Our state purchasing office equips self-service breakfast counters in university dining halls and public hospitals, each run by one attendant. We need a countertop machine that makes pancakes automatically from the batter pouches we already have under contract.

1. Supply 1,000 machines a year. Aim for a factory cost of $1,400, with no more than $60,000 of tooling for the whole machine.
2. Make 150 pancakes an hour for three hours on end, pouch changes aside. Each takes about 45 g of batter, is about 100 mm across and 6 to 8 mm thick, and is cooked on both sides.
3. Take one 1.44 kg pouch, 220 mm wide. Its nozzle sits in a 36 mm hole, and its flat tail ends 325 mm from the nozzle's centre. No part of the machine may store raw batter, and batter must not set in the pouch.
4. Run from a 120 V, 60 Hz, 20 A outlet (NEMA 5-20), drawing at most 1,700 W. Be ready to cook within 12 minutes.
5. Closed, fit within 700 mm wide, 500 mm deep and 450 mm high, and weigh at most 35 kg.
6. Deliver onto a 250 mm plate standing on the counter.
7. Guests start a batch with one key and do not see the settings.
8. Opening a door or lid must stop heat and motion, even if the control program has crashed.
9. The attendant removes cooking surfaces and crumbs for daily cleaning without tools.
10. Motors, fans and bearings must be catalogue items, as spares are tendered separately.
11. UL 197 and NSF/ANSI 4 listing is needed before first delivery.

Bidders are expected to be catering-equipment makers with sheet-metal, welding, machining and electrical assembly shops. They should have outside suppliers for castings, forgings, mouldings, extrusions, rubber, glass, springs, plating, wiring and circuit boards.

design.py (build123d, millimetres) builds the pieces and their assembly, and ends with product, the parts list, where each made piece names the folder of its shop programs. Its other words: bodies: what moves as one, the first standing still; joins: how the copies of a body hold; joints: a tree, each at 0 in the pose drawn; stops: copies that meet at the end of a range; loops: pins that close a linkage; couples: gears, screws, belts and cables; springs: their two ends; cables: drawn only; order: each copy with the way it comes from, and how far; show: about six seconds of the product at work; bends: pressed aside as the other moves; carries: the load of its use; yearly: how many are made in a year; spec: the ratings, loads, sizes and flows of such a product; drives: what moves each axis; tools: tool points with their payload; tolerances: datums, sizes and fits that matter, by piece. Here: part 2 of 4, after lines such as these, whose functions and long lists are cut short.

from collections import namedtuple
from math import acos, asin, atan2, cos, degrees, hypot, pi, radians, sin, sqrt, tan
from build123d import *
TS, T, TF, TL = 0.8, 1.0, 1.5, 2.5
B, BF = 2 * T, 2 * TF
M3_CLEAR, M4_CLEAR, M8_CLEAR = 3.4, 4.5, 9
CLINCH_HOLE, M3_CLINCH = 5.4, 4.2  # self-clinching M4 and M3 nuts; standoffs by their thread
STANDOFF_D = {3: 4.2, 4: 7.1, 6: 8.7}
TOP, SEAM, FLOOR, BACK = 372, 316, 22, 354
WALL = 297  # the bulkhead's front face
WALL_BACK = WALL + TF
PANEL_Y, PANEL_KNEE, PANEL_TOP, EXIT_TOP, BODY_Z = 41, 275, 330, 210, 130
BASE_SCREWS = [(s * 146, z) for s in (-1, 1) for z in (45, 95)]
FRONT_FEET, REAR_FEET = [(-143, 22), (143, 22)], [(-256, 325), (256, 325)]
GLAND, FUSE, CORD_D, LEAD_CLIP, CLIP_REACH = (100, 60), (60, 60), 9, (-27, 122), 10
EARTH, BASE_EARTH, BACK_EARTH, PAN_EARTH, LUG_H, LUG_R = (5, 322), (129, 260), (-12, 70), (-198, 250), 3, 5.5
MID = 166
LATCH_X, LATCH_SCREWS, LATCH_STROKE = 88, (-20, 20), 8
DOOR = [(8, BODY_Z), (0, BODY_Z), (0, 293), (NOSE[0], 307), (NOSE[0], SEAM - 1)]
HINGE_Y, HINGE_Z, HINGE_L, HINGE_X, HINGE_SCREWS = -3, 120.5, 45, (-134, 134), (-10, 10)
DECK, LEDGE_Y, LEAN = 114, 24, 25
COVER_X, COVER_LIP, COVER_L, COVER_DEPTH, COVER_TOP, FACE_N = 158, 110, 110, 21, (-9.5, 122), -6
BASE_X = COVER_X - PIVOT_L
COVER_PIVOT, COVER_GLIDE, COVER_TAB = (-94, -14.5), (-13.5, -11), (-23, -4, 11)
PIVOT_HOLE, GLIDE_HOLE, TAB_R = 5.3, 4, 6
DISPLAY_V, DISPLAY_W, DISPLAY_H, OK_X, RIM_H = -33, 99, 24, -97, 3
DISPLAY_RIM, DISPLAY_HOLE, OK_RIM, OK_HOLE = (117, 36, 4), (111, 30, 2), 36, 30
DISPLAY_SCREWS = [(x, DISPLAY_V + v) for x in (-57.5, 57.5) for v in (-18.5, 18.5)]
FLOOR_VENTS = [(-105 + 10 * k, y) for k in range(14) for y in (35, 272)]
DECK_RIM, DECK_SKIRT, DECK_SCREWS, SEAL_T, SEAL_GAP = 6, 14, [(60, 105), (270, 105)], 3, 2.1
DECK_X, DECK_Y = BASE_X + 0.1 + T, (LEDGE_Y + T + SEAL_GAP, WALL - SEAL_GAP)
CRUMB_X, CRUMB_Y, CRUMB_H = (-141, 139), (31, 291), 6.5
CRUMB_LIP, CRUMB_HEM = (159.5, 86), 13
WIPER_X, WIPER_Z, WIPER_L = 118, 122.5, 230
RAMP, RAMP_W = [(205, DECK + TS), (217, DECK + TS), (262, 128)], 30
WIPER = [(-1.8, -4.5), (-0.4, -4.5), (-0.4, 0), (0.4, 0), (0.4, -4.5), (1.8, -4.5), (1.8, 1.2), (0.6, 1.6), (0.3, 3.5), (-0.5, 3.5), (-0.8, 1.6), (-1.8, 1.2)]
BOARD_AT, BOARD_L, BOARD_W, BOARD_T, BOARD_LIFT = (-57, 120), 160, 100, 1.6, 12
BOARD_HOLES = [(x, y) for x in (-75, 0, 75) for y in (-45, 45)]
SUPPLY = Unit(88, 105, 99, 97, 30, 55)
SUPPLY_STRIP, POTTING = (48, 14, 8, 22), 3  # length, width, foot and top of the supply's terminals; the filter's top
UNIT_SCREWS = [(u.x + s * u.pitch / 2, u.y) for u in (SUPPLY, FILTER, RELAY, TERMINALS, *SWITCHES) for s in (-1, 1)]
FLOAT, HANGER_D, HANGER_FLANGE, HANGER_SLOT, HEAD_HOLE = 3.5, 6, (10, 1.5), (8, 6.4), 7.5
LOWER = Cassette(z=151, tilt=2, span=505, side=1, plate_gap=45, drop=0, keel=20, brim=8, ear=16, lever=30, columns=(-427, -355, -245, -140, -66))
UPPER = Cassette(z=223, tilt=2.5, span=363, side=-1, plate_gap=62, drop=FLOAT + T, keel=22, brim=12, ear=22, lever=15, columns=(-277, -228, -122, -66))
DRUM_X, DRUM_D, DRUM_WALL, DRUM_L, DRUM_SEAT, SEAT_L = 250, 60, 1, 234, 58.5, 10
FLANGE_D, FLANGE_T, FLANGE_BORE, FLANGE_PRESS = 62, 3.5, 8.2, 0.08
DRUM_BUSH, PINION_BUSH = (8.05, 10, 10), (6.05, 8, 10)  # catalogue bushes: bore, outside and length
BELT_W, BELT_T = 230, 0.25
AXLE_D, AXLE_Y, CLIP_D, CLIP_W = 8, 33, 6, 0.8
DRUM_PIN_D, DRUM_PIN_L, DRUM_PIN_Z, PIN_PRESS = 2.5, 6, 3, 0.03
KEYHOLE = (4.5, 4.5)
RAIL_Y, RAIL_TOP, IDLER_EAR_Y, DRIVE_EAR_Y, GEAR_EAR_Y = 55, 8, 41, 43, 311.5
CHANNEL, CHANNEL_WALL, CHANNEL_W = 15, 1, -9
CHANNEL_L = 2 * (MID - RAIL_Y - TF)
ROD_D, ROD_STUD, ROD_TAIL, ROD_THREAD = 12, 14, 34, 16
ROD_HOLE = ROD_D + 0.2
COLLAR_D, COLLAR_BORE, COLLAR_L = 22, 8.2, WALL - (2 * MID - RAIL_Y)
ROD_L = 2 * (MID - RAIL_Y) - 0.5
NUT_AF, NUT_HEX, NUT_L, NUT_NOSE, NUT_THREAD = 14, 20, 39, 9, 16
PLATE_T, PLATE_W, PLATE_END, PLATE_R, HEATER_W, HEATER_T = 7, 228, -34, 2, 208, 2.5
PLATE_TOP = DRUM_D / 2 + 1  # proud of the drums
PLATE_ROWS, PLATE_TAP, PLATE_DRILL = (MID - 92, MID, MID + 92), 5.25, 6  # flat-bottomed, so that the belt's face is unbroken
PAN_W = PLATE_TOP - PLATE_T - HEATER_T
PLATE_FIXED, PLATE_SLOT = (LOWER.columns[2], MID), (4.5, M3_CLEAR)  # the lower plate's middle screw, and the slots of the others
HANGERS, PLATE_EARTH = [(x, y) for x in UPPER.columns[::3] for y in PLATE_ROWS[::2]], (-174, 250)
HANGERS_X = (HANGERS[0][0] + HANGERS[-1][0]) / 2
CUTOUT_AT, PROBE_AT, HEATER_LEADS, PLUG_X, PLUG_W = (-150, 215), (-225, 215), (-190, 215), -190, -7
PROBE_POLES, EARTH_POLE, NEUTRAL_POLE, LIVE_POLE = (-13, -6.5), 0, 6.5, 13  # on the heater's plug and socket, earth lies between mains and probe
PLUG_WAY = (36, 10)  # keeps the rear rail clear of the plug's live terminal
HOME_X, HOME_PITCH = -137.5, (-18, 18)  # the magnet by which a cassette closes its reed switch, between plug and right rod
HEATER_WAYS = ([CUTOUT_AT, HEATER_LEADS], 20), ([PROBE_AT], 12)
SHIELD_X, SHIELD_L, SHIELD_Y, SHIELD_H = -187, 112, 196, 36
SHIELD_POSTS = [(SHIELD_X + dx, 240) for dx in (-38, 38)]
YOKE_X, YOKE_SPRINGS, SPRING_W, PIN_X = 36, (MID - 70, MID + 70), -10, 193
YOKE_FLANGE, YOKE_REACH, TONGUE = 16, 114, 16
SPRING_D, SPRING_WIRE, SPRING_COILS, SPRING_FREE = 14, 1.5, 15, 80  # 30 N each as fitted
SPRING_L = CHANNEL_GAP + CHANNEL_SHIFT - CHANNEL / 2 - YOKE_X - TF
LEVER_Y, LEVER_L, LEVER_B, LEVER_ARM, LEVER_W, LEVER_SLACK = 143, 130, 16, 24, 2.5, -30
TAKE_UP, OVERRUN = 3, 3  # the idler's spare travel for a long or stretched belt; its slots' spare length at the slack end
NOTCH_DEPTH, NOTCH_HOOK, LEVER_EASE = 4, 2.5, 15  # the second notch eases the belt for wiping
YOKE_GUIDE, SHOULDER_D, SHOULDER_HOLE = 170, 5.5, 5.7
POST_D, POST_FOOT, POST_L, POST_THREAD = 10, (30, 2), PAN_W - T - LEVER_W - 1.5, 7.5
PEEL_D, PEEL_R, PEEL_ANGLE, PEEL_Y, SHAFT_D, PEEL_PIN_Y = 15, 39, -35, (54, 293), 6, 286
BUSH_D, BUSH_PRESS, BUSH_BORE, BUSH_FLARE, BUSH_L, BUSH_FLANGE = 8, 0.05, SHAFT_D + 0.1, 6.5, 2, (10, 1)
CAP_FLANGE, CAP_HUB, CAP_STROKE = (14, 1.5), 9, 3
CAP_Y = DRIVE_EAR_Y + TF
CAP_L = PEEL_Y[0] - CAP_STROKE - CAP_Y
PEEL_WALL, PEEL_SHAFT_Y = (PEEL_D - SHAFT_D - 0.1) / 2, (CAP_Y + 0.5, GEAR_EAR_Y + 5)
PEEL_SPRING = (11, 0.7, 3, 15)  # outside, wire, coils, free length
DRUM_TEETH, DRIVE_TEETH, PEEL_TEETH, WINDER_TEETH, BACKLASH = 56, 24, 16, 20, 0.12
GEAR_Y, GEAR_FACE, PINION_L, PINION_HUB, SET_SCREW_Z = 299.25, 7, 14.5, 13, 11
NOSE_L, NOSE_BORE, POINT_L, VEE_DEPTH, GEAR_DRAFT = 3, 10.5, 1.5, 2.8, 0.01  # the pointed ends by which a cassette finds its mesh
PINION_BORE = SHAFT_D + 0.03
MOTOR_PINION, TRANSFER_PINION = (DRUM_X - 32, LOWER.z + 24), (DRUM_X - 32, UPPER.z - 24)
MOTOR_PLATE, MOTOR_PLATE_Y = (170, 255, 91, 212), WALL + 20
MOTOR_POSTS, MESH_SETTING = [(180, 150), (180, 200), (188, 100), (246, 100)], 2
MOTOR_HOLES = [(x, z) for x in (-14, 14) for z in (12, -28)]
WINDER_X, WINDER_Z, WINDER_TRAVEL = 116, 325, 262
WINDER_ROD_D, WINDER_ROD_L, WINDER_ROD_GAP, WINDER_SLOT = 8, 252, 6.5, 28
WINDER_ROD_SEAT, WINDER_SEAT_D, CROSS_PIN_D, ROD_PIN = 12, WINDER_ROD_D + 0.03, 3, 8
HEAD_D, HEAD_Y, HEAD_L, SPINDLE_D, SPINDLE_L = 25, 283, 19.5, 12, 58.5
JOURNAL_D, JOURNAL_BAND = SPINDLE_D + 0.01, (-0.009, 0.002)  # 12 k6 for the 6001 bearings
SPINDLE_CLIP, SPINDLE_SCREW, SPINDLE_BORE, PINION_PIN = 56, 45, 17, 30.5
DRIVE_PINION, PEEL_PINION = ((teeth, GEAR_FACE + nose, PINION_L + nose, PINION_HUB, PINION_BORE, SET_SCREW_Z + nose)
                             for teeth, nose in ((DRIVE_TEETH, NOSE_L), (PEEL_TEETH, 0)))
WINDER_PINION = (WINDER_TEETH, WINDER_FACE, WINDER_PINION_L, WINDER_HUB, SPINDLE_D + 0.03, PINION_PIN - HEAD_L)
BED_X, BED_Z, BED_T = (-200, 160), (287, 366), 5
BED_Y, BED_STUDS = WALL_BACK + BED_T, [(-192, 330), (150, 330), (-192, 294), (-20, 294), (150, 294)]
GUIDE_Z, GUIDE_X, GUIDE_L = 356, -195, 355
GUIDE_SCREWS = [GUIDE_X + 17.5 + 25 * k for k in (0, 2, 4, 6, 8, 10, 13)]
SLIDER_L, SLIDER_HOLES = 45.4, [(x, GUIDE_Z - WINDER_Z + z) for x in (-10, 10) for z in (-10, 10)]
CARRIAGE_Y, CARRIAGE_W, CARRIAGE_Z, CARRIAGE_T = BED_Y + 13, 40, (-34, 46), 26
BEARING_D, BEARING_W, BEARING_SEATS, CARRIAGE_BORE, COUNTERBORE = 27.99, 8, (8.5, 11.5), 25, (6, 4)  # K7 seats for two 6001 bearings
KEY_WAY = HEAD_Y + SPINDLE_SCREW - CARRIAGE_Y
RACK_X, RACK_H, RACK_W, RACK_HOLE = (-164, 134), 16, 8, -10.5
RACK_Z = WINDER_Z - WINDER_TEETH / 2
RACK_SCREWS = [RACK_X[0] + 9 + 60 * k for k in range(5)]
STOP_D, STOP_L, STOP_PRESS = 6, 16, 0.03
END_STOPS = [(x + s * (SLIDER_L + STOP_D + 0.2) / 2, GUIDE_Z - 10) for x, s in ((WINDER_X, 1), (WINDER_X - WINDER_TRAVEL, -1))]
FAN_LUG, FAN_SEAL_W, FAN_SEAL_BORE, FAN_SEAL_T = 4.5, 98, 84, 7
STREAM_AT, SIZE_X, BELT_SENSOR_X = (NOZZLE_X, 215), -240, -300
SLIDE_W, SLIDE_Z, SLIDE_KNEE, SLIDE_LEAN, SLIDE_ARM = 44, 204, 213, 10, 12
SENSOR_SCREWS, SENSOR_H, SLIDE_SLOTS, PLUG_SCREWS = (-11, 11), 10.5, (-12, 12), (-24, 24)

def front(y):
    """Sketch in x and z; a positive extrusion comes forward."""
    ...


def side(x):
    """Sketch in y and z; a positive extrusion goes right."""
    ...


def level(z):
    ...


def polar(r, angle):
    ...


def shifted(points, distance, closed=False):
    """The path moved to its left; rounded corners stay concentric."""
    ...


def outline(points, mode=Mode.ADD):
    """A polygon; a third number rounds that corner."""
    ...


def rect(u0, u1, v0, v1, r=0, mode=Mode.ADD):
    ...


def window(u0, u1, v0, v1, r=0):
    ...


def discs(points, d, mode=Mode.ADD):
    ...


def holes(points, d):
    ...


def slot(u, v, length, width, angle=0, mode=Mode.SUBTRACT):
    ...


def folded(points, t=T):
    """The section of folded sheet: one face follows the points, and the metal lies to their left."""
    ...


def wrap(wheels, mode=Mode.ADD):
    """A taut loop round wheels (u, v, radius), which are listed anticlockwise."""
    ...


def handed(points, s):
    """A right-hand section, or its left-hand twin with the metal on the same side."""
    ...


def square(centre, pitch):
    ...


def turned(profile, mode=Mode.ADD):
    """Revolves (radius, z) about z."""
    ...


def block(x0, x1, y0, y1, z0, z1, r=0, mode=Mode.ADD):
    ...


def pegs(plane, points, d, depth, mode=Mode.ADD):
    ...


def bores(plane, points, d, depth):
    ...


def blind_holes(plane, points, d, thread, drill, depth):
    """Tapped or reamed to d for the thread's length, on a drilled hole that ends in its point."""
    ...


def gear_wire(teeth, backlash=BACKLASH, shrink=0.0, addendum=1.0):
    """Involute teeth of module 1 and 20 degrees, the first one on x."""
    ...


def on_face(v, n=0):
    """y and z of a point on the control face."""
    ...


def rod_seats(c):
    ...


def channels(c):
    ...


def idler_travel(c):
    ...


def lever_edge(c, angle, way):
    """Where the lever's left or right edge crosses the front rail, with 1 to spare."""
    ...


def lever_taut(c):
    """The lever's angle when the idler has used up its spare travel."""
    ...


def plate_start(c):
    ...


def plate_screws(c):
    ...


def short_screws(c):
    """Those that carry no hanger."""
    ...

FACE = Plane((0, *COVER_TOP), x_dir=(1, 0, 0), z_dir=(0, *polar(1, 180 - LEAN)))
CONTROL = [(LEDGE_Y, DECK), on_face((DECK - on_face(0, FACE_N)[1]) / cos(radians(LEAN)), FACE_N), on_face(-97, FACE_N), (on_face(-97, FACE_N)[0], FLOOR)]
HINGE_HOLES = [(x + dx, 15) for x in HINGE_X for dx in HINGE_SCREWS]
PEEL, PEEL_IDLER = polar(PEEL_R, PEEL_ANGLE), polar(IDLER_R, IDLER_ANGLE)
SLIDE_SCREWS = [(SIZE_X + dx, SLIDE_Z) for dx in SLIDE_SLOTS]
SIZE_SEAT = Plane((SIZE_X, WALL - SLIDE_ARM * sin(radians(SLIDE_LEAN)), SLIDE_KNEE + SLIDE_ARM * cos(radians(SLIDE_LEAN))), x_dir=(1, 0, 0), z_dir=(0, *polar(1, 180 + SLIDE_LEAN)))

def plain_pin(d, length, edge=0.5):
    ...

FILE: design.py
# ---------------------------------------------------------------- control box

def make_base():
    inside = shifted(CONTROL, T)
    with BuildPart() as part:
        with BuildSketch(front(WALL - B)):
            folded([(-BASE_X, FLOOR + 5), (-BASE_X, FLOOR), (BASE_X, FLOOR), (BASE_X, FLOOR + 5)])
        extrude(amount=WALL - B - inside[3][0])
        for s in (-1, 1):
            with BuildSketch(side(s * BASE_X)):
                outline([(inside[3][0], FLOOR + B), (WALL - B, FLOOR + B), (WALL - B, DECK - T - B), (LEDGE_Y, DECK - T - B), (LEDGE_Y, DECK - T), (*inside[1], T), inside[2]])
                holes([on_face(*COVER_PIVOT)], CLINCH_HOLE)
                holes(DECK_SCREWS, M3_CLINCH)
            extrude(amount=-s * T)
            with BuildSketch(front(WALL - 4)):
                folded(handed([(BASE_X, DECK - 6), (BASE_X, DECK - T), (BASE_X - 17, DECK - T)], s))
            extrude(amount=WALL - 4 - LEDGE_Y - 2)
            with BuildSketch(level(FLOOR + 5)):
                folded(handed([(BASE_X, WALL - 5), (BASE_X, WALL), (BASE_X - 17, WALL)], s))
            extrude(amount=DECK - FLOOR - 11)
        with BuildSketch(level(FLOOR)):
            discs(FRONT_FEET, M8_CLEAR)
            discs(UNIT_SCREWS, M3_CLEAR)
            discs([BASE_EARTH], 4)
            discs([(BOARD_AT[0] + x, BOARD_AT[1] + y) for x, y in BOARD_HOLES], STANDOFF_D[3])
            for vent in FLOOR_VENTS:
                slot(*vent, 30, 4, 90, Mode.ADD)
        extrude(amount=T, mode=Mode.SUBTRACT)
        bores(front(WALL), BASE_SCREWS, CLINCH_HOLE, T)
    return part.part


def make_control_panel():
    with BuildPart() as part:
        with BuildSketch(side(-BASE_X)):
            folded([(LEDGE_Y, DECK + DECK_RIM), *CONTROL])
        extrude(amount=2 * BASE_X)
        with BuildSketch(FACE.offset(FACE_N)):
            rect(-DISPLAY_W / 2 - 1, DISPLAY_W / 2 + 1, DISPLAY_V - DISPLAY_H / 2 - 1, DISPLAY_V + DISPLAY_H / 2 + 1, 2)
            discs(DISPLAY_SCREWS, STANDOFF_D[3])
            slot(-90, -80, 24, 4, mode=Mode.ADD)  # for the keypad's tail
        extrude(amount=-T, mode=Mode.SUBTRACT)
        bores(level(DECK), HINGE_HOLES, CLINCH_HOLE, -T)
    return part.part


def make_deck():
    """The roof of the electrics: rims with seals in front and behind, and skirts that shed a spill outside the base's walls."""
    (y0, y1), rim, skirt = DECK_Y, DECK + DECK_RIM, DECK - DECK_SKIRT
    with BuildPart() as part:
        with BuildSketch(side(B + 1 - DECK_X)):
            folded([(y0, rim), (y0, DECK - T), (y1, DECK - T), (y1, rim)])
        extrude(amount=2 * (DECK_X - B - 1))
        with BuildSketch(front(y1 - B - 1)):
            folded([(DECK_X, skirt), (DECK_X, DECK), (-DECK_X, DECK), (-DECK_X, skirt)])
        extrude(amount=y1 - y0 - 2 * (B + 1))
        bores(side(-DECK_X), DECK_SCREWS, M3_CLEAR, 2 * DECK_X)
    return part.part


def make_keypad_cover():
    """Built on the control face's axes. The two openings lie in sunk rims with walls at 45 degrees."""
    (length, width, r), (v0, v1, reach), lap = DISPLAY_RIM, COVER_TAB, COVER_DEPTH - T
    with BuildPart() as part:
        block(B - COVER_X, COVER_X - B, -COVER_L, -3, -T, 0)
        with BuildSketch(side(-COVER_LIP)):  # between the door's hinges
            folded([(0, -6.5), (0, 0), (-5, 0)])
        extrude(amount=2 * COVER_LIP)
        for s in (-1, 1):
            with BuildSketch(front(-3)):
                folded(handed([(COVER_X, -lap + T), (COVER_X, 0), (COVER_X - 5, 0)], s))
            extrude(amount=COVER_L - 3)
            block(*sorted((s * COVER_X, s * (COVER_X - T))), -COVER_L, v0 - 3, -COVER_DEPTH, -5)
            with BuildSketch(front(v1)):
                folded(handed([(COVER_X + reach, -lap), (COVER_X, -lap), (COVER_X, -5)], s))
            extrude(amount=v1 - v0)
        fillet([e for e in part.edges().filter_by(Axis.Z) if abs(e.center().X) > COVER_X + reach - 0.1], TAB_R)
        for n, mode in ((-T, Mode.ADD), (0, Mode.SUBTRACT)):
            with BuildSketch(level(n)):
                rect(-length / 2 - RIM_H, length / 2 + RIM_H, DISPLAY_V - width / 2 - RIM_H, DISPLAY_V + width / 2 + RIM_H, r + RIM_H)
                discs([(OK_X, DISPLAY_V)], OK_RIM + 2 * RIM_H)
            extrude(amount=-RIM_H, taper=45, mode=mode)
        with BuildSketch(level(-RIM_H)):
            with Locations((0, DISPLAY_V)):
                RectangleRounded(*DISPLAY_HOLE)
            discs([(OK_X, DISPLAY_V)], OK_HOLE)
        extrude(amount=-T, mode=Mode.SUBTRACT)
        bores(side(-COVER_X), [COVER_PIVOT], PIVOT_HOLE, 2 * COVER_X)
        bores(side(-COVER_X), [COVER_GLIDE], GLIDE_HOLE, 2 * COVER_X)
    return part.part


def make_crumb_tray():
    """A pan with welded corners. Its hemmed lip hangs over the control box and holds it against the belt's drag.
    With the belt eased it is drawn out to the right, tipping down under the drum."""
    (x0, x1), (y0, y1), rim, (lip, low), corner = CRUMB_X, CRUMB_Y, DECK + CRUMB_H, CRUMB_LIP, 2 * TS + 0.3
    dam, hem = x1 + CRUMB_H - TS, polar(CRUMB_HEM, 60)
    with BuildPart() as part:
        with BuildSketch(front(y1 - corner)):
            folded([(x0, rim), (x0, DECK), (x1, DECK), (dam, rim - TS), (lip, rim - TS), CRUMB_LIP, (lip + hem[0], low + hem[1])], TS)
        extrude(amount=y1 - y0 - 2 * corner)
        with BuildSketch(side(x0 + corner)):
            folded([(y0, rim), (y0, DECK), (y1, DECK), (y1, rim)], TS)
        extrude(amount=x1 - x0 - 2 * corner)
        for y in (y0 + TS, y1):
            with BuildSketch(front(y)):
                outline([(x1 - corner, DECK + 3 * TS), (x1 + 2 * TS, DECK + 3 * TS), (dam, rim), (x1 - corner, rim)])
            extrude(amount=TS)
    return part.part


def make_belt_ramp():
    """Lifts the slack belt's rear edge into the sensor's fork as the belt is slid on."""
    with BuildPart() as part:
        with BuildSketch(side(-RAMP_W / 2)):
            folded(RAMP, TS)
        extrude(amount=RAMP_W)
    return part.part


def make_wiper_bar():
    with BuildPart() as part:
        with BuildSketch(front(MID + WIPER_L / 2 + 1)):
            folded([(WIPER_X - 12, DECK + TS), (WIPER_X + T / 2, DECK + TS), (WIPER_X + T / 2, WIPER_Z)])
        extrude(amount=WIPER_L + 2)
    return part.part


def make_wiper():  # grips its bar, and presses 0.7 into the belt's return run
    with BuildPart() as part:
        with BuildSketch():
            outline(WIPER)
        extrude(amount=WIPER_L)
    return part.part


def make_controller():
    with BuildPart() as part:
        with BuildSketch():
            Rectangle(BOARD_L, BOARD_W)
            holes(BOARD_HOLES, 3.2)
        extrude(amount=BOARD_T)
    return part.part


# ---------------------------------------------------------------- cassettes

def rail(c, rear):
    """A strip whose ears step outward to pass the drum flanges."""
    s, idler, brim = c.side, -c.span, RAIL_TOP if rear else c.brim
    z0, z1 = sorted((-s * c.keel, s * brim))
    ear = [(idler + 62, s * brim), (idler + 52, s * c.ear, 4), (idler - 12 - TAKE_UP, s * c.ear, 15), (idler - 12 - TAKE_UP, -s * c.keel, 15)]
    crown = max(z1, 14 if rear else 17)
    rise = [] if crown == z1 else [(-14, z1), (-7, crown, 4)] if rear else [(-32, z1), (-23, crown, 4)]
    if rear:
        nose = [(33, crown, 20), (39.5, -28, 7), (23, -39, 7), (9, -38, 5), (-6, z0, 4)]
    else:
        nose = [(33, crown, 28), (39.5, -29.5, 7), (24, -29.5, 4), (17 if s > 0 else -28, z0, 4)]
    plan = [(idler - 20, IDLER_EAR_Y), (idler + 67, IDLER_EAR_Y), (idler + 90, RAIL_Y), (-66, RAIL_Y), (-37, DRIVE_EAR_Y), (45, DRIVE_EAR_Y)]
    if rear:
        plan = [(45, GEAR_EAR_Y), (-40, GEAR_EAR_Y), *[(x, 2 * MID - y) for x, y in plan[3::-1]]]
    with BuildPart(mode=Mode.PRIVATE) as part:
        with BuildSketch(level(-50)) as strip:
            folded(plan, TF)
        extrude(strip.sketch, 100)
        with BuildSketch(front(GEAR_EAR_Y + 1)) as face:
            outline((ear[::-1] if s > 0 else ear) + rise + nose)
            slot(idler, 0, 2 * (idler_travel(c) + OVERRUN) + AXLE_D + 0.3, AXLE_D + 0.3)
            holes([(0, 0)], AXLE_D + 0.3)
            holes([PEEL], BUSH_D if rear else BUSH_D + 0.2)
            if rear:
                # The right rod locates gear and plug; the left one runs in a slot as long as its channel's bore.
                left, right = channels(c)
                slot(*left, CHANNEL - 2 * CHANNEL_WALL, ROD_HOLE)
                holes([right], ROD_HOLE)
                holes([PEEL_IDLER], 5.1)
                slot(PLUG_X, s * PLUG_W, *PLUG_WAY)
                holes([(x + dx, s * PLUG_W) for x, screws in ((PLUG_X, PLUG_SCREWS), (HOME_X, HOME_PITCH)) for dx in screws], M3_CLINCH)
            else:
                holes(rod_seats(c), ROD_HOLE)
                holes([KEYHOLE], AXLE_D + 0.3)
                # The lever's window. The lever drops into a notch, and the springs draw it under the notch's leaning wall.
                sill = s * LEVER_W - 1.75
                window(lever_edge(c, LEVER_SLACK, -1), lever_edge(c, lever_taut(c), 1), sill, sill + 3.5)
                for angle in (LEVER_SLACK, c.lever - LEVER_EASE):
                    x0, x1 = lever_edge(c, angle, -1), lever_edge(c, angle, 1)
                    outline([(x0, sill), (x0, sill - NOTCH_DEPTH), (x1 + NOTCH_HOOK, sill - NOTCH_DEPTH), (x1, sill)], Mode.SUBTRACT)
        extrude(face.sketch, GEAR_EAR_Y, mode=Mode.INTERSECT)
    return part.part


def make_lower_front_rail():
    return rail(LOWER, False)


def make_lower_rear_rail():
    return rail(LOWER, True)


def make_upper_front_rail():
    return rail(UPPER, False)


def make_upper_rear_rail():
    return rail(UPPER, True)


def make_channel():
    with BuildPart() as part:
        with BuildSketch():
            RectangleRounded(CHANNEL, CHANNEL, 2 * CHANNEL_WALL)
            RectangleRounded(CHANNEL - 2 * CHANNEL_WALL, CHANNEL - 2 * CHANNEL_WALL, CHANNEL_WALL, mode=Mode.SUBTRACT)
        extrude(amount=CHANNEL_L)
    return part.part


def heater_pan(c, *fixings):
    """Ties the two rails and carries the hot plate."""
    s, y0, y1 = c.side, RAIL_Y + TF, 2 * MID - RAIL_Y - TF
    section = [(y1, s * (RAIL_TOP - 3.5)), (y1, s * PAN_W), (y0, s * PAN_W), (y0, s * (c.brim - 3.5))]
    with BuildPart(mode=Mode.PRIVATE) as part:
        with BuildSketch(side(plate_start(c) + 12)) as shape:
            folded(section[::s])
        extrude(shape.sketch, PLATE_END - 6 - plate_start(c) - 12)
        for points, d in (*fixings, ([PAN_EARTH], 4), *HEATER_WAYS, (SHIELD_POSTS, STANDOFF_D[3])):
            bores(level(s * PAN_W), points, d, -s * T)
    return part.part


def make_lower_pan():
    """It also presses the heater against its plate. The slots point at the middle screw, as the aluminium grows more than the pan."""
    with BuildPart() as part:
        add(heater_pan(LOWER, ([PLATE_FIXED], M3_CLEAR)))
        with BuildSketch(level(PAN_W)):
            for x, y in plate_screws(LOWER):
                if (x, y) != PLATE_FIXED:
                    slot(x, y, *PLATE_SLOT, degrees(atan2(y - PLATE_FIXED[1], x - PLATE_FIXED[0])), Mode.ADD)
        extrude(amount=-T, mode=Mode.SUBTRACT)
    return part.part


def make_upper_pan():
    """The hangers' slots point at their common middle, so the hot plate grows freely and stays centred."""
    with BuildPart() as part:
        add(heater_pan(UPPER, (short_screws(UPPER), HEAD_HOLE), ([PLATE_EARTH], 18)))
        with BuildSketch(level(-PAN_W)):
            for x, y in HANGERS:
                slot(x, y, *HANGER_SLOT, degrees(atan2(y - MID, x - HANGERS_X)), Mode.ADD)
        extrude(amount=T, mode=Mode.SUBTRACT)
    return part.part


def make_heater_clamp():
    """Presses the upper heater against its plate, and floats with them."""
    with BuildPart() as part:
        with BuildSketch(level(-PAN_W)):
            rect(plate_start(UPPER) + 12, PLATE_END - 6, MID - HEATER_W / 2, MID + HEATER_W / 2, 4)
            for points, d in ((plate_screws(UPPER), M3_CLEAR), ([PLATE_EARTH], 4), *HEATER_WAYS):
                holes(points, d)
        extrude(amount=T)
    return part.part


def make_plate_hanger():
    """Screwed down on the heater clamp; its shank slides in the pan, and its flange rests on it."""
    (d, t), bore, r = HANGER_FLANGE, M3_CLEAR / 2, HANGER_D / 2
    with BuildPart() as part:
        turned([(bore, 0), (r - 0.3, 0), (r, 0.3), (r, UPPER.drop), (d / 2, UPPER.drop), (d / 2, UPPER.drop + t), (bore, UPPER.drop + t)])
    return part.part


def make_terminal_cover():
    """Shuts in the heater's terminals against the pan and the rear rail; z = 0 lies on its posts."""
    half, wall, bend = SHIELD_L / 2, SHIELD_H - 5, 2 * TS
    with BuildPart() as part:
        with BuildSketch(front(SHIELD_Y + bend)):
            folded([(-half, wall), (-half, -TS), (half, -TS), (half, wall)], TS)
        extrude(amount=SHIELD_Y + bend - (2 * MID - RAIL_Y - TF - 1.5))
        with BuildSketch(side(B - half)):
            folded([(SHIELD_Y, wall), (SHIELD_Y, -TS), (SHIELD_Y + 5, -TS)], TS)
        extrude(amount=2 * (half - B))
        bores(Plane.XY, [(x - SHIELD_X, y) for x, y in SHIELD_POSTS], M3_CLEAR, -TS)
    return part.part


def hot_plate(c):
    """The belt slides on its hard-anodised face, over rounded edges."""
    s, x0, under = c.side, plate_start(c), PLATE_TOP - PLATE_T
    with BuildPart(mode=Mode.PRIVATE) as part:
        with BuildSketch(front(MID + PLATE_W / 2)) as section:
            outline([(x0, s * PLATE_TOP, PLATE_R), (x0, s * under), (PLATE_END, s * under), (PLATE_END, s * PLATE_TOP, PLATE_R)])
        extrude(section.sketch, PLATE_W)
        for d, depth in ((2.5, PLATE_DRILL), (3, PLATE_TAP)):
            bores(level(s * under), plate_screws(c) + [CUTOUT_AT, PROBE_AT], d, s * depth)
    return part.part


def make_lower_plate():
    return hot_plate(LOWER)


def make_upper_plate():
    return hot_plate(UPPER)


def make_yoke():
    """Carries the idler's axle at its origin; the lever's pin runs in the cross slot of its tongue, and a post in the long slot keeps it square."""
    reach, x1, top, low, back = MID - IDLER_EAR_Y - TF - 0.5, YOKE_X + TF, 0.6, -18, idler_travel(LOWER) + OVERRUN
    with BuildPart() as part:
        with BuildSketch(level(low)):
            folded([(YOKE_X - 5, -reach), (x1, -reach), (x1, reach), (YOKE_X - 5, reach)], TF)
        extrude(amount=top - BF - low)
        for s in (-1, 1):
            with BuildSketch(front(s * reach)):
                outline([(x1 - BF, low), (x1 - BF, top - BF), (24, top - BF), (12, 9, 5), (-9, 9, 7), (-9, -9, 7), (12, low, 5)])
                holes([(0, 0)], AXLE_D + 0.2)
            extrude(amount=s * TF)
        with BuildSketch(front(YOKE_REACH)):  # this flange carries the springs' force to the ears and the tongue
            folded([(YOKE_X + YOKE_FLANGE, top), (YOKE_X, top), (YOKE_X, -6)], TF)
        extrude(amount=2 * YOKE_REACH)
        with BuildSketch(level(top)):
            rect(YOKE_X + 8, PIN_X + 9, -TONGUE, TONGUE, 4)
            slot(PIN_X, 0, 17, SHOULDER_HOLE, 90)
            slot(YOKE_GUIDE + (TAKE_UP - back) / 2, 0, TAKE_UP + back + SHOULDER_HOLE, SHOULDER_HOLE)
        extrude(amount=-TF)
        bores(side(YOKE_X), [(y - MID, SPRING_W) for y in YOKE_SPRINGS], STANDOFF_D[6], TF)
    return part.part


def make_lever():
    """Turns about its origin; the finger tab hangs in front of the rail."""
    with BuildPart() as part:
        with BuildSketch(side(-LEVER_B / 2)):
            folded([(LEVER_ARM + 7, TL / 2), (-LEVER_L, TL / 2), (-LEVER_L, -22)], TL)
        extrude(amount=LEVER_B)
        fillet(part.edges().filter_by(Axis.Y).group_by(Axis.Z)[0], 4)
        bores(level(-TL / 2), [(0, 0)], SHOULDER_HOLE, TL)
        bores(level(-TL / 2), [(0, LEVER_ARM)], 4.1, TL)
    return part.part


def make_lever_post():
    """Its foot spreads the lever's moment over the pan."""
    (d, t), r = POST_FOOT, POST_D / 2
    with BuildPart() as part:
        turned([(0, 0), (d / 2, 0), (d / 2, t), (r + 1, t), (r, t + 1), (r, POST_L - 0.3), (r - 0.3, POST_L), (0, POST_L)])
        blind_holes(Plane((0, 0, POST_L), z_dir=(0, 0, -1)), [(0, 0)], 4, POST_THREAD, 3.3, POST_THREAD + 1.5)
    return part.part


def coil(outside, wire, length):
    with BuildPart(mode=Mode.PRIVATE) as part:
        turned([(outside / 2 - wire, 0), (outside / 2, 0), (outside / 2, length), (outside / 2 - wire, length)])
    return part.part


def make_tension_spring():
    return coil(SPRING_D, SPRING_WIRE, SPRING_L)


PEEL_SPRING_L = PEEL_Y[0] - CAP_Y - CAP_FLANGE[1]

def make_peel_spring():
    return coil(*PEEL_SPRING[:2], PEEL_SPRING_L)


def make_idler_tube():
    r, bore, seat = DRUM_D / 2, DRUM_D / 2 - DRUM_WALL, DRUM_SEAT / 2
    end = [(bore, SEAT_L + 2), (seat, SEAT_L + 1), (seat, 0.3), (seat + 0.3, 0), (r, 0)]
    with BuildPart() as part:
        turned(end + [(x, DRUM_L - z) for x, z in reversed(end)])
    return part.part


def make_drum_tube():
    """Finely knurled between its seats: with a friction of 0.2 it draws the belt with 18 N, three times the drag. The notch takes the geared flange's pin."""
    width = DRUM_PIN_D + 0.1
    with BuildPart() as part:
        add(make_idler_tube())
        with BuildSketch(side(0)):
            slot(0, DRUM_L, 2 * (DRUM_PIN_Z + 0.5) + width, width, 90, Mode.ADD)
        extrude(amount=DRUM_D / 2, mode=Mode.SUBTRACT)
    return part.part


def flange_body(stock=0.0):
    """Disc, hub and spigot; z = 0 is the outer face. As moulded, the spigot has drafted stock."""
    bore, seat, top = FLANGE_BORE / 2, (DRUM_SEAT + FLANGE_PRESS) / 2, FLANGE_T + SEAT_L
    spigot = [(seat + 2 * stock, FLANGE_T), (seat + stock, top)] if stock else [(seat, FLANGE_T), (seat, top - 0.6), (seat - 0.6, top)]
    turned([(bore, -0.4), (6.5, -0.4), (6.9, 0), (FLANGE_D / 2, 0), (FLANGE_D / 2 - 0.05, FLANGE_T), *spigot,
            (seat - 2.3, top), (seat - 2.5, FLANGE_T - 0.5, 1), (6.8, FLANGE_T - 0.5, 1), (6.6, top), (bore + 0.15, top)])


def make_flange(stock=0.0):
    with BuildPart() as part:
        flange_body(stock)
        if not stock:
            bores(level(-0.4), [(0, 0)], DRUM_BUSH[1] - PIN_PRESS, DRUM_BUSH[2])
    return part.part


DRUM_GEAR_L = GEAR_EAR_Y - TF - 1 - (MID + DRUM_L / 2 + FLANGE_T)


def make_geared_flange(stock=0.0):
    """The drafted teeth have their true size where the pinions mesh, and end in points."""
    bore, end = FLANGE_BORE / 2, -DRUM_GEAR_L
    mesh = MID + DRUM_L / 2 + FLANGE_T - GEAR_Y - POINT_L

    def teeth(z, thinner=0.0, addendum=1.0):
        draft = GEAR_DRAFT * (mesh - z)
        return Pos(0, 0, z) * gear_wire(DRUM_TEETH, BACKLASH / 2 + 2 * draft + thinner, draft, addendum)

    with BuildPart() as part:
        add(Solid.make_loft([teeth(0), teeth(end + POINT_L), teeth(end, 1, 0.3)], ruled=True))
        turned([(0, 0), (24.2, 0), (24.6, end), (0, end)], Mode.SUBTRACT)
        flange_body(stock)
        turned([(bore, -0.4), (6.9, -0.4), (6.9, 0), (7.0, 0), (6.6, end - 0.5), (bore + 0.25, end - 0.5)])
        if not stock:
            bores(side(DRUM_D / 2), [(0, FLANGE_T + DRUM_PIN_Z)], DRUM_PIN_D - PIN_PRESS, -DRUM_PIN_L)
            bores(level(end - 0.5), [(0, 0)], DRUM_BUSH[1] - PIN_PRESS, DRUM_BUSH[2])
    return part.part


def axle_grooves(front_ear, rear_ear):
    return front_ear - 0.1 - CLIP_W - AXLE_Y, rear_ear + 0.1 - AXLE_Y


IDLER_GROOVES, DRIVE_GROOVES = axle_grooves(IDLER_EAR_Y, 2 * MID - IDLER_EAR_Y), axle_grooves(DRIVE_EAR_Y, GEAR_EAR_Y)
AXLE_END = 3.4


def axle(grooves, d=AXLE_D, clip=CLIP_D):
    """Grooves for DIN 6799 E-clips lie just outside the ears."""
    with BuildPart(mode=Mode.PRIVATE) as part:
        add(plain_pin(d, grooves[1] + AXLE_END))
        for z in grooves:
            turned([(clip / 2, z), (d, z), (d, z + CLIP_W), (clip / 2, z + CLIP_W)], Mode.SUBTRACT)
    return part.part


def make_idler_axle():
    return axle(IDLER_GROOVES)


def make_drive_axle():
    return axle(DRIVE_GROOVES)


def make_peel_cap():
    """The roller's front bearing. Pressed back out of its ear, it lets the roller swing out and be drawn forward, which frees the belt."""
    (d, t), bore, spigot = CAP_FLANGE, BUSH_BORE / 2, BUSH_D / 2
    with BuildPart() as part:
        turned([(bore, -BUSH_L), (spigot - 0.3, -BUSH_L), (spigot, 0.3 - BUSH_L), (spigot, 0), (d / 2, 0), (d / 2, t), (CAP_HUB / 2, t), (CAP_HUB / 2, CAP_L), (bore, CAP_L)])
    return part.part


def make_peel_bush():
    """The rear bearing. Its short land and flare let the shaft tilt 5 degrees, and 3.3 clear the front ear."""
    (d, t), bore, seat = BUSH_FLANGE, BUSH_BORE / 2, (BUSH_D + BUSH_PRESS) / 2
    with BuildPart() as part:
        turned([(bore, -t), (d / 2, -t), (d / 2, 0), (seat, 0), (seat, BUSH_L - 0.3), (seat - 0.3, BUSH_L), (BUSH_FLARE / 2, BUSH_L), (bore, 0)])
    return part.part


def make_peel_sleeve():
    with BuildPart() as part:
        add(coil(PEEL_D, PEEL_WALL, PEEL_Y[1] - PEEL_Y[0]))
        bores(side(-PEEL_D), [(0, PEEL_PIN_Y - PEEL_Y[0])], 2, 2 * PEEL_D)
    return part.part


PEEL_SHAFT_L = PEEL_SHAFT_Y[1] - PEEL_SHAFT_Y[0]
PEEL_PINION_Y = GEAR_EAR_Y - TF - 1.1
PEEL_FLAT = PEEL_PINION_Y - SET_SCREW_Z - PEEL_SHAFT_Y[0]


def make_peel_shaft():
    with BuildPart() as part:
        add(plain_pin(SHAFT_D, PEEL_SHAFT_L))
        bores(side(-SHAFT_D), [(0, PEEL_PIN_Y - PEEL_SHAFT_Y[0])], 2, 2 * SHAFT_D)
        block(SHAFT_D / 2 - 0.5, SHAFT_D, -SHAFT_D, SHAFT_D, PEEL_FLAT - 3, PEEL_FLAT + 3, mode=Mode.SUBTRACT)
    return part.part


def make_support_rod():
    """An M6 stud in front takes the hand nut; the M8 tail passes collar and bulkhead."""
    r = ROD_D / 2
    with BuildPart() as part:
        turned([(0, -ROD_STUD), (2.3, -ROD_STUD), (3, 0.7 - ROD_STUD), (3, -2), (2.3, -2), (2.3, 0), (r - 1, 0), (r, 1), (r, ROD_L - 0.3), (r - 0.3, ROD_L), (4, ROD_L),
                (4, ROD_L + ROD_TAIL - 0.9), (3.1, ROD_L + ROD_TAIL), (0, ROD_L + ROD_TAIL)])
    return part.part


def make_rod_collar():
    with BuildPart() as part:
        add(plain_pin(COLLAR_D, COLLAR_L))
        bores(Plane.XY, [(0, 0)], COLLAR_BORE, COLLAR_L)
    return part.part


def make_hand_nut():
    with BuildPart() as part:
        with BuildSketch():
            RegularPolygon(NUT_AF / 2, 6, major_radius=False)
        extrude(amount=NUT_L)
        turned([(0, 0), (NUT_AF / 2 - 0.3, 0), (NUT_AF / 2 + 1.2, 1.5), (NUT_AF / 2 + 1.2, NUT_HEX - 3.7), (NUT_NOSE / 2, NUT_HEX),
                (NUT_NOSE / 2, NUT_L - 2), (NUT_NOSE / 2 - 2, NUT_L), (0, NUT_L)], Mode.INTERSECT)
        blind_holes(Plane.XY, [(0, 0)], 6, NUT_THREAD, 5, NUT_THREAD + 2)
    return part.part


# ---------------------------------------------------------------- drives

def pinion(teeth, face, length, hub, bore, hole_z, pinned=False):
    """Teeth from z = 0, then the hub with an M3 set screw or a cross pin on x."""
    with BuildPart(mode=Mode.PRIVATE) as part:
        extrude(Face(gear_wire(teeth)), face, dir=(0, 0, 1))
        turned([(0, face), (hub / 2, face), (hub / 2, length - 1.5), (bore / 2 + 1.2, length), (0, length)])
        bores(Plane.XY, [(0, 0)], bore, length)
        bores(side(hub), [(0, hole_z)], 3, -2 * hub if pinned else -hub)
    return part.part


def make_drive_pinion():
    """A 60 degree vee through each gap points the teeth in front, where a recess takes a shoulder screw's head."""
    root, half = DRIVE_TEETH / 2 - 1.25, VEE_DEPTH * tan(radians(30))
    with BuildPart(mode=Mode.PRIVATE) as vee:
        with BuildSketch(side(root)):
            outline([(-half, 0), (half, 0), (0, VEE_DEPTH)])
        extrude(amount=4)
        with Locations((root, 0, VEE_DEPTH / 2)):
            Cone(half, 0, VEE_DEPTH)
    with BuildPart() as part:
        add(pinion(*DRIVE_PINION))
        bores(Plane.XY, [(0, 0)], NOSE_BORE, NOSE_L)
        add([Rot(0, 0, (k + 0.5) * 360 / DRIVE_TEETH) * vee.part for k in range(DRIVE_TEETH)], mode=Mode.SUBTRACT)
    return part.part


def make_peel_pinion():
    return pinion(*PEEL_PINION)


def on_bush(gear, z):
    """The same pinion, opened to idle on a catalogue bush that starts at z."""
    bore, outside, length = PINION_BUSH
    with BuildPart(mode=Mode.PRIVATE) as part:
        add(gear)
        bores(Plane.XY, [(0, 0)], bore + 0.25, PINION_L + NOSE_L)
        bores(level(z), [(0, 0)], outside - PIN_PRESS, length)
    return part.part


def make_idler_pinion():
    return on_bush(make_peel_pinion(), 0)


def make_transfer_pinion():
    return on_bush(make_drive_pinion(), NOSE_L)


def make_winder_pinion():
    return pinion(*WINDER_PINION, pinned=True)


def make_motor_plate():
    """Its slots set the mesh of both pinions with the drums' gears."""
    x, z = MOTOR_PINION
    with BuildPart() as part:
        with BuildSketch(front(MOTOR_PLATE_Y)):
            rect(*MOTOR_PLATE, 5)
            for post in MOTOR_POSTS:
                slot(*post, M4_CLEAR + MESH_SETTING, M4_CLEAR)
            holes([(x + dx, z + dz) for dx, dz in MOTOR_HOLES], 3.2)
            holes([MOTOR_PINION], 10.1)
            holes([TRANSFER_PINION], 5.1)
        extrude(amount=-TF)
    return part.part


def make_winder_bed():
    """Carries rail, rack and stops, so that the winder comes off as one unit."""
    with BuildPart() as part:
        with BuildSketch(front(WALL_BACK)):
            rect(*BED_X, *BED_Z, 3)
            slot(WINDER_X - WINDER_TRAVEL / 2, WINDER_Z, WINDER_TRAVEL + WINDER_SLOT + 2, WINDER_SLOT)
            holes(BED_STUDS, M4_CLEAR)
            holes(END_STOPS, STOP_D - STOP_PRESS)
            holes([(x, GUIDE_Z) for x in GUIDE_SCREWS] + [(x, RACK_Z + RACK_HOLE) for x in RACK_SCREWS], 3)
        extrude(amount=-BED_T)
    return part.part


RACK_GAPS = [x for k in range(-99, 9) if RACK_X[0] + 3 < (x := WINDER_X + k * pi) < RACK_X[1] - 3]


def make_rack():
    """x as in the machine, z = 0 on the pitch line."""
    half = lambda z: pi / 4 + BACKLASH / 2 + z * tan(radians(20))
    teeth = [(x + s * half(z), z) for x in RACK_GAPS for s, z in ((-1, 1), (-1, -1.25), (1, -1.25), (1, 1))]
    with BuildPart() as part:
        with BuildSketch(front(0)):
            outline([(RACK_X[0], 1), *teeth, (RACK_X[1], 1), (RACK_X[1], 1 - RACK_H), (RACK_X[0], 1 - RACK_H)])
            holes([(x, RACK_HOLE) for x in RACK_SCREWS], M3_CLEAR)
        extrude(amount=-RACK_W)
    return part.part


def make_carriage():
    """z runs back along the spindle from the face on the slider, and y points down."""
    (d, depth), motor, slider = COUNTERBORE, [(x, -z) for x, z in MOTOR_HOLES], [(x, -z) for x, z in SLIDER_HOLES]
    with BuildPart() as part:
        with BuildSketch():
            rect(-CARRIAGE_W / 2, CARRIAGE_W / 2, -CARRIAGE_Z[1], -CARRIAGE_Z[0], 3)
            holes([(0, 0)], CARRIAGE_BORE)
            holes(motor + slider, M3_CLEAR)
        extrude(amount=CARRIAGE_T)
        bores(Plane.XY, [(0, 0)], BEARING_D, BEARING_SEATS[0])
        bores(level(CARRIAGE_T), [(0, 0)], BEARING_D, -BEARING_SEATS[1])
        bores(Plane.XY, motor, d, depth + 2)
        bores(level(CARRIAGE_T), slider, d, -depth)
        bores(front(0), [(0, KEY_WAY)], 4, CARRIAGE_Z[0])
    return part.part


def make_spindle():
    """The head takes the two rods; the motor's shaft enters the far end."""
    r, head, groove = JOURNAL_D / 2, HEAD_D / 2, SPINDLE_D / 2 - 0.25
    with BuildPart() as part:
        turned([(0, 0), (head - 1, 0), (head, 1), (head, HEAD_L), (r, HEAD_L), (r, SPINDLE_CLIP), (groove, SPINDLE_CLIP), (groove, SPINDLE_CLIP + 1.1),
                (r, SPINDLE_CLIP + 1.1), (r, SPINDLE_L - 0.4), (r - 0.4, SPINDLE_L), (0, SPINDLE_L)])
        blind_holes(Plane.XY, [(-WINDER_ROD_GAP, 0), (WINDER_ROD_GAP, 0)], WINDER_SEAT_D, WINDER_ROD_SEAT + 0.5, 7.8, WINDER_ROD_SEAT + 1.2)
        blind_holes(Plane((0, 0, SPINDLE_L), z_dir=(0, 0, -1)), [(0, 0)], PINION_BORE, SPINDLE_BORE, 5.8, SPINDLE_BORE + 1)
        bores(side(0), [(0, SPINDLE_SCREW)], 3, r)
        bores(side(-head), [(0, ROD_PIN), (0, PINION_PIN)], CROSS_PIN_D, HEAD_D)
    return part.part


def make_winder_rod():
    r = WINDER_ROD_D / 2
    with BuildPart() as part:
        turned([(0, 0), (r - 0.5, 0), (r, 0.5), (r, WINDER_ROD_L - 1), (r - 1, WINDER_ROD_L), (0, WINDER_ROD_L)])
        bores(side(-r), [(0, WINDER_ROD_SEAT - ROD_PIN)], CROSS_PIN_D, WINDER_ROD_D)
    return part.part


def make_sensor_slide():
    """Aims the size sensor down at the middle of the belt, left of the nozzle; its slots set the pancake's size."""
    dy, dz = polar(SLIDE_ARM + 10, 90 + SLIDE_LEAN)
    with BuildPart() as part:
        with BuildSketch(side(SIZE_X - SLIDE_W / 2)):
            folded([(WALL, SLIDE_Z - 6), (WALL, SLIDE_KNEE), (WALL + dy, SLIDE_KNEE + dz)], TF)
        extrude(amount=SLIDE_W)
        with BuildSketch(front(WALL)):
            for screw in SLIDE_SCREWS:
                slot(*screw, 12, M3_CLEAR, mode=Mode.ADD)
        extrude(amount=TF, mode=Mode.SUBTRACT)
        bores(SIZE_SEAT, [(0, 0)], 8, TF)
        bores(SIZE_SEAT, [(x, 0) for x in SENSOR_SCREWS], M3_CLINCH, TF)
    return part.part


# ---------------------------------------------------------------- standard parts

def hexagon(af, z0, z1, mode=Mode.ADD):
    with BuildSketch(level(z0)) as plan:
        RegularPolygon(af / 2, 6, major_radius=False)
    extrude(plan.sketch, z1 - z0, mode=mode)


def shank(d, length):
    return [(0, -length), (0.39 * d, -length), (d / 2, 0.12 * d - length), (d / 2, 0)]


def pan_screw(d, length):
    """ISO 7045."""
    r, h = {3: (2.8, 2.4), 4: (4, 3.1)}[d]
    with BuildPart(mode=Mode.PRIVATE) as part:
        turned([*shank(d, length), (r, 0), (r, 0.45 * h), (0.6 * r, h), (0, h)])
        block(-0.5 * r, 0.5 * r, -0.35, 0.35, h / 2, h, mode=Mode.SUBTRACT)
        block(-0.35, 0.35, -0.5 * r, 0.5 * r, h / 2, h, mode=Mode.SUBTRACT)
    return part.part


def button_screw(length):
    """ISO 7380 M4."""
    with BuildPart(mode=Mode.PRIVATE) as part:
        turned([*shank(4, length), (3.8, 0), (3.8, 0.35), (3.1, 1.35), (1.6, 2.2), (0, 2.2)])
        hexagon(2.5, 0.9, 2.2, Mode.SUBTRACT)
    return part.part


def cap_screw(length):
    """ISO 4762 M3."""
    with BuildPart(mode=Mode.PRIVATE) as part:
        turned([*shank(3, length), (2.75, 0), (2.75, 2.7), (2.5, 3), (0, 3)])
        hexagon(2.5, 1.35, 3, Mode.SUBTRACT)
    return part.part


def make_set_screw():
    """ISO 4026 M3 x 4."""
    with BuildPart() as part:
        turned([*shank(3, 4), (0, 0)])
        hexagon(1.5, -1.5, 0, Mode.SUBTRACT)
    return part.part


def shoulder_screw(head, height, shoulder, length, d, thread):
    with BuildPart(mode=Mode.PRIVATE) as part:
        turned([*((r, z - length) for r, z in shank(d, thread)), (shoulder / 2, -length), (shoulder / 2, 0), (head / 2, 0), (head / 2, height - 0.6), (head / 2 - 0.6, height), (0, height)])
        block(-head, head, -0.6, 0.6, height / 2, height, mode=Mode.SUBTRACT)
    return part.part


def nut(d, af, height):
    with BuildPart(mode=Mode.PRIVATE) as part:
        hexagon(af, 0, height)
        bores(Plane.XY, [(0, 0)], d, height)
    return part.part


def revolved(profile):
    with BuildPart(mode=Mode.PRIVATE) as part:
        turned(profile)
    return part.part


def ring(bore, outside, height):
    return coil(outside, (outside - bore) / 2, height)


def open_ring(bore, outside, height, gap):
    with BuildPart(mode=Mode.PRIVATE) as part:
        add(ring(bore, outside, height))
        block(0, outside, -gap / 2, gap / 2, 0, height, mode=Mode.SUBTRACT)
    return part.part


def standoff(d, length):
    return ring(d, STANDOFF_D[d], length)


def stud(d, length):
    return revolved([(0, 0), (d / 2, 0), (d / 2, length - 0.12 * d), (0.39 * d, length), (0, length)])


def spring_pin(d, length):
    """ISO 8750, as it sits in a drilled hole."""
    return ring(0.6 * d, d + 0.04, length)


def make_lead_clip():
    with BuildPart() as part:
        block(-CLIP_REACH - 5, 0, -2.4, 0, -4.5, 4.5)
        pegs(level(-4.5), [(0, -3.7)], 7.4, 9)
        bores(level(-4.5), [(0, -3.7)], 5, 9)
        bores(front(0), [(-CLIP_REACH, 0)], 4.3, 2.4)
    return part.part


def clinch_nut(d, hole, outside, height):
    return revolved([(d / 2, -0.9), (hole / 2, -0.9), (hole / 2, 0), (outside / 2, 0), (outside / 2, height), (d / 2, height)])


def make_cover_glide():
    r = GLIDE_HOLE / 2
    return revolved([(0, -2.4), (r - 0.4, -2.4), (r + 0.3, -1.3), (r + 0.3, -T), (r, -T), (r, 0), (4.5, 0), (3.5, 1.2), (0, 1.6)])


def make_foot():
    with BuildPart() as part:
        turned([(0, 3), (20, 3), (20, 6), (6, 10), (4, 10), (4, 41), (3.2, 42), (0, 42)])
        hexagon(12, 9, 14)
    return part.part


def grommet(way):
    with BuildPart(mode=Mode.PRIVATE) as part:
        for grow, y, depth in ((3, WALL, 2), (0, WALL, -TF), (3, WALL_BACK, -2)):
            with BuildSketch(front(y)) as shape:
                slot(way.x, way.z, way.length + grow, way.height + grow, way.angle, Mode.ADD)
                slot(way.x, way.z, way.length - 4, way.height - 4, way.angle)
            extrude(shape.sketch, depth)
    return part.part


# ---------------------------------------------------------------- bought units

def make_gearmotor():
    """Worm gearbox, motor and encoder; the shaft leaves along z."""
    with BuildPart() as part:
        block(-20, 20, -40, 18, -30, 0, 4)
        pegs(Plane.XY, [(0, 0)], 10, 0.8)
        pegs(front(-40), [(0, -16)], 31, 57)
        pegs(front(-97), [(0, -16)], 28, 10)
        bores(level(1), [(0, 0)], SHAFT_D + 0.06, -21)
        bores(Plane.XY, MOTOR_HOLES, 3, -7)
    return part.part


def make_motor_shaft():
    with BuildPart() as part:
        add(Pos(0, 0, -19.9) * plain_pin(SHAFT_D, 36.9))
        block(SHAFT_D / 2 - 0.5, SHAFT_D, -SHAFT_D, SHAFT_D, 2, 17, mode=Mode.SUBTRACT)
    return part.part


def make_guide_rail():
    """MGN12 profile rail."""
    with BuildPart() as part:
        block(GUIDE_X, GUIDE_X + GUIDE_L, -6, 6, 0, 8)
        for s in (-1, 1):
            block(GUIDE_X, GUIDE_X + GUIDE_L, *sorted((s * 5, s * 6)), 4.6, 6.6, mode=Mode.SUBTRACT)
        bores(Plane.XY, [(x, 0) for x in GUIDE_SCREWS], 3.5, 8)
        bores(level(3.5), [(x, 0) for x in GUIDE_SCREWS], 6, 4.5)
    return part.part


def make_slider():
    with BuildPart() as part:
        block(-SLIDER_L / 2, SLIDER_L / 2, -13.5, 13.5, 3, 13)
        block(-SLIDER_L, SLIDER_L, -6.03, 6.03, 0, 8.03, mode=Mode.SUBTRACT)
        for s in (-1, 1):
            block(-SLIDER_L / 2, SLIDER_L / 2, *sorted((s * 5.03, s * 6.5)), 4.63, 6.57)
        bores(level(13), square((0, 0), 20), 3, -4)
    return part.part


def fan_frame(size, depth, pitch):
    with BuildPart(mode=Mode.PRIVATE) as part:
        block(-size / 2, size / 2, -size / 2, size / 2, 0, depth, 4)
        bores(Plane.XY, [(0, 0)], size - 4, depth)
        block(1 - size / 2, size / 2 - 1, -1.5, 1.5, 0, 2)
        block(-1.5, 1.5, 1 - size / 2, size / 2 - 1, 0, 2)
        pegs(Plane.XY, [(0, 0)], 0.4 * size, 3)
        pegs(Plane.XY, [(0, 0)], 8, depth - 6)
        bores(Plane.XY, square((0, 0), pitch), 3.6, depth)
        bores(level(FAN_LUG), square((0, 0), pitch), 11.5, depth)
    return part.part


def fan_rotor(size, depth, _):
    with BuildPart(mode=Mode.PRIVATE) as part:
        pegs(level(3.1), [(0, 0)], 0.4 * size, depth - 4.1)
        add([Rot(0, 0, k * 360 / 7) * Pos(0.3 * size - 1, 0, depth / 2 + 1) * Rot(40, 0, 0) * Box(0.3 * size - 1, 0.85 * depth, 1, mode=Mode.PRIVATE) for k in range(7)])
        bores(Plane.XY, [(0, 0)], 8.08, depth - 5.9)
    return part.part


def heater(c):
    s = c.side
    with BuildPart(mode=Mode.PRIVATE) as part:
        block(plate_start(c) + 12, PLATE_END - 6, MID - HEATER_W / 2, MID + HEATER_W / 2, *sorted((s * PAN_W, s * (PAN_W + HEATER_T))), 4)
        pegs(level(s * PAN_W), [HEATER_LEADS], 16, -s * 9)
        for points, d in ((plate_screws(c), 5), ([CUTOUT_AT], 20), ([PROBE_AT], 12)):
            bores(level(s * PAN_W), points, d, s * HEATER_T)
    return part.part


def screw_in(af, d, height):
    """A probe or cut-out with an M3 stud."""
    with BuildPart(mode=Mode.PRIVATE) as part:
        turned([*shank(3, 4.5), (d / 2, 0), (d / 2, height), (0, height)])
        hexagon(af, 4, 8)
    return part.part


PLUG_PINS = [(x, 0) for x in (*PROBE_POLES, EARTH_POLE, NEUTRAL_POLE, LIVE_POLE)]


def make_heater_plug():
    with BuildPart() as part:
        block(-18, 18, -8, 8, 0, 12, 1)
        block(-28, 28, -6, 6, 0, 2.5, 2)
        pegs(level(12), PLUG_PINS, 3, 14)
        pegs(level(12), [(EARTH_POLE, 0)], 3, 17)  # earth makes first and breaks last
        bores(Plane.XY, [(x, 0) for x in PLUG_SCREWS], M3_CLEAR, 2.5)
    return part.part


def make_heater_socket():
    with BuildPart() as part:
        block(-18, 18, -8, 8, -9, 19.5, 1)
        block(-28, 28, -6, 6, 0, 2.5, 2)
        bores(level(-9), PLUG_PINS, 3, 18)
        bores(Plane.XY, [(x, 0) for x in PLUG_SCREWS], M3_CLEAR, 2.5)
    return part.part


def make_socket_boot():
    """Grips the socket's back. The leads come up from below, so a drip runs away along them."""
    with BuildPart() as part:
        block(-19.5, 19.5, -9.5, 9.5, 3, 21, 2)
        block(-17.95, 17.95, -7.95, 7.95, 3, 19.5, 1, Mode.SUBTRACT)
        bores(level(19.5), [(x, 0) for x in PROBE_POLES], 1.6, 1.5)
        bores(level(19.5), [(x, 0) for x in (EARTH_POLE, NEUTRAL_POLE, LIVE_POLE)], 3.4, 1.5)
    return part.part


def make_fuse_boot():
    with BuildPart() as part:
        pegs(level(-34.5), [(0, 0)], 13, 23)
        bores(level(-33), [(0, 0)], 9.95, 21.5)
        bores(level(-34.5), [(-3, 0), (3, 0)], 3.2, 1.5)
    return part.part


def belt(c):
    edges = [(x, c.side * (PLATE_TOP + c.drop - PLATE_R), PLATE_R) for x in (PLATE_END - PLATE_R, plate_start(c) + PLATE_R)]
    wheels = [(0, 0, DRUM_D / 2), *edges, (-c.span, 0, DRUM_D / 2)][::c.side]
    with BuildPart(mode=Mode.PRIVATE) as part:
        with BuildSketch(front(MID + BELT_W / 2)) as loop:
            wrap([(x, z, r + BELT_T) for x, z, r in wheels])
            wrap(wheels, Mode.SUBTRACT)
        extrude(loop.sketch, BELT_W)
        if c is LOWER:  # the belt sensor counts one of these holes
            bores(level(-DRUM_D / 2), [(-420, MID + s * (BELT_W / 2 - 9)) for s in (-1, 1)], 8, -1)
    return part.part


def make_photo_sensor():
    with BuildPart() as part:
        block(-15, 15, -8, 8, 0, SENSOR_H, 2)
        pegs(level(SENSOR_H), [(-3.5, 0), (3.5, 0)], 5.5, 1)
        bores(Plane.XY, [(x, 0) for x in SENSOR_SCREWS], M3_CLEAR, SENSOR_H)
    return part.part


def make_belt_sensor():
    with BuildPart() as part:
        block(-8, 8, -8, 8, 0, 31)
        with BuildSketch(side(-8)):  # the slot, with a flared mouth
            outline([(-3, 12), (3, 12), (3, 26), (7, 31), (-7, 31), (-3, 26)])
        extrude(amount=16, mode=Mode.SUBTRACT)
        block(-18, 18, -5, 5, 0, 2.5, 2)
        bores(Plane.XY, [(-14, 0), (14, 0)], M3_CLEAR, 2.5)
    return part.part


def lugged(length, width, height, pitch):
    """A small case with a screw lug at each end."""
    with BuildPart(mode=Mode.PRIVATE) as part:
        block(-length / 2, length / 2, -width / 2, width / 2, 0, height, 2)
        block(-pitch - 4, pitch + 4, -4, 4, 0, 2.5, 2)
        bores(Plane.XY, [(-pitch, 0), (pitch, 0)], M3_CLEAR, 2.5)
    return part.part


def case(length, width, height):
    with BuildPart(mode=Mode.PRIVATE) as part:
        block(-length / 2, length / 2, -width / 2, width / 2, 0, height, 1)
    return part.part


def unit(u, fins=0):
    with BuildPart(mode=Mode.PRIVATE) as part:
        block(-u.length / 2, u.length / 2, -u.width / 2, u.width / 2, 0, u.height, 2)
        for k in range(fins):
            x = (k - (fins - 1) / 2) * 6
            block(x - 2, x + 2, -u.width, u.width, 8, 20, mode=Mode.SUBTRACT)
        bores(Plane.XY, [(-u.pitch / 2, 0), (u.pitch / 2, 0)], 3, 6)
    return part.part


def make_supply():
    _, width, foot, _ = SUPPLY_STRIP
    with BuildPart() as part:
        add(unit(SUPPLY))
        block(-SUPPLY.length, SUPPLY.length, SUPPLY.width / 2 - width, SUPPLY.width, foot, SUPPLY.height, mode=Mode.SUBTRACT)
    return part.part


def make_display():
    """16 x 2 module, 122 x 44, on the control face's axes."""
    with BuildPart() as part:
        block(-61, 61, DISPLAY_V - 22, DISPLAY_V + 22, FACE_N - 11.6, FACE_N - 10)
        block(-53.5, 53.5, DISPLAY_V - 16, DISPLAY_V + 16, FACE_N - 10, FACE_N - T - 0.2)
        bores(level(FACE_N - 10), DISPLAY_SCREWS, 3.2, -1.6)
    return part.part


def make_keypad():
    with BuildPart() as part:
        with BuildSketch(level(FACE_N)):
            rect(-132, 132, -86, -11, 5)
            window(-DISPLAY_W / 2, DISPLAY_W / 2, DISPLAY_V - DISPLAY_H / 2, DISPLAY_V + DISPLAY_H / 2, 2)
        extrude(amount=0.7)
    return part.part


def key(d):
    return revolved([(0, 0), (d / 2, 0), (d / 2 - 2, 0.6), (d / 4, 0.9), (0, 0.9)])


def make_frame_leaf():
    drop = DECK - HINGE_Z
    with BuildPart() as part:
        pegs(side(-HINGE_L / 2), [(0, 0)], 7, HINGE_L)
        block(-HINGE_L / 2, HINGE_L / 2, 1.9, 3.4, drop, 0)
        block(-HINGE_L / 2, HINGE_L / 2, 1.9, 25, drop, drop + 1.5)
        block(-7.7, 7.7, -5, 5, -4.5, 5, mode=Mode.SUBTRACT)
        bores(side(-HINGE_L / 2), [(0, 0)], 3.5, HINGE_L)
        bores(level(drop), [(dx, HINGE_HOLES[0][1] - HINGE_Y) for dx in HINGE_SCREWS], M4_CLEAR, 1.5)
    return part.part


def make_door_leaf():
    rise = BODY_Z - HINGE_Z
    with BuildPart() as part:
        pegs(side(-7.5), [(0, 0)], 7, 15)
        block(-7.5, 7.5, 0, 6, -1, 1)
        block(-7.5, 7.5, 4, 6, -1, rise)
        block(-HINGE_L / 2, HINGE_L / 2, 4.5, DOOR[0][0] - HINGE_Y, rise - 2, rise)
        bores(side(-7.5), [(0, 0)], 3.6, 15)
    return part.part


def make_latch_bezel():
    bosses = [(0, y) for y in LATCH_SCREWS]
    with BuildPart() as part:
        with BuildSketch():
            rect(-31, 31, -24, 24, 5)
            window(-24, 24, -14, 14, 2)
        extrude(amount=1)
        pegs(Plane.XY, bosses, 5.8, -6)
        bores(level(-6), bosses, 3, 5.5)
    return part.part
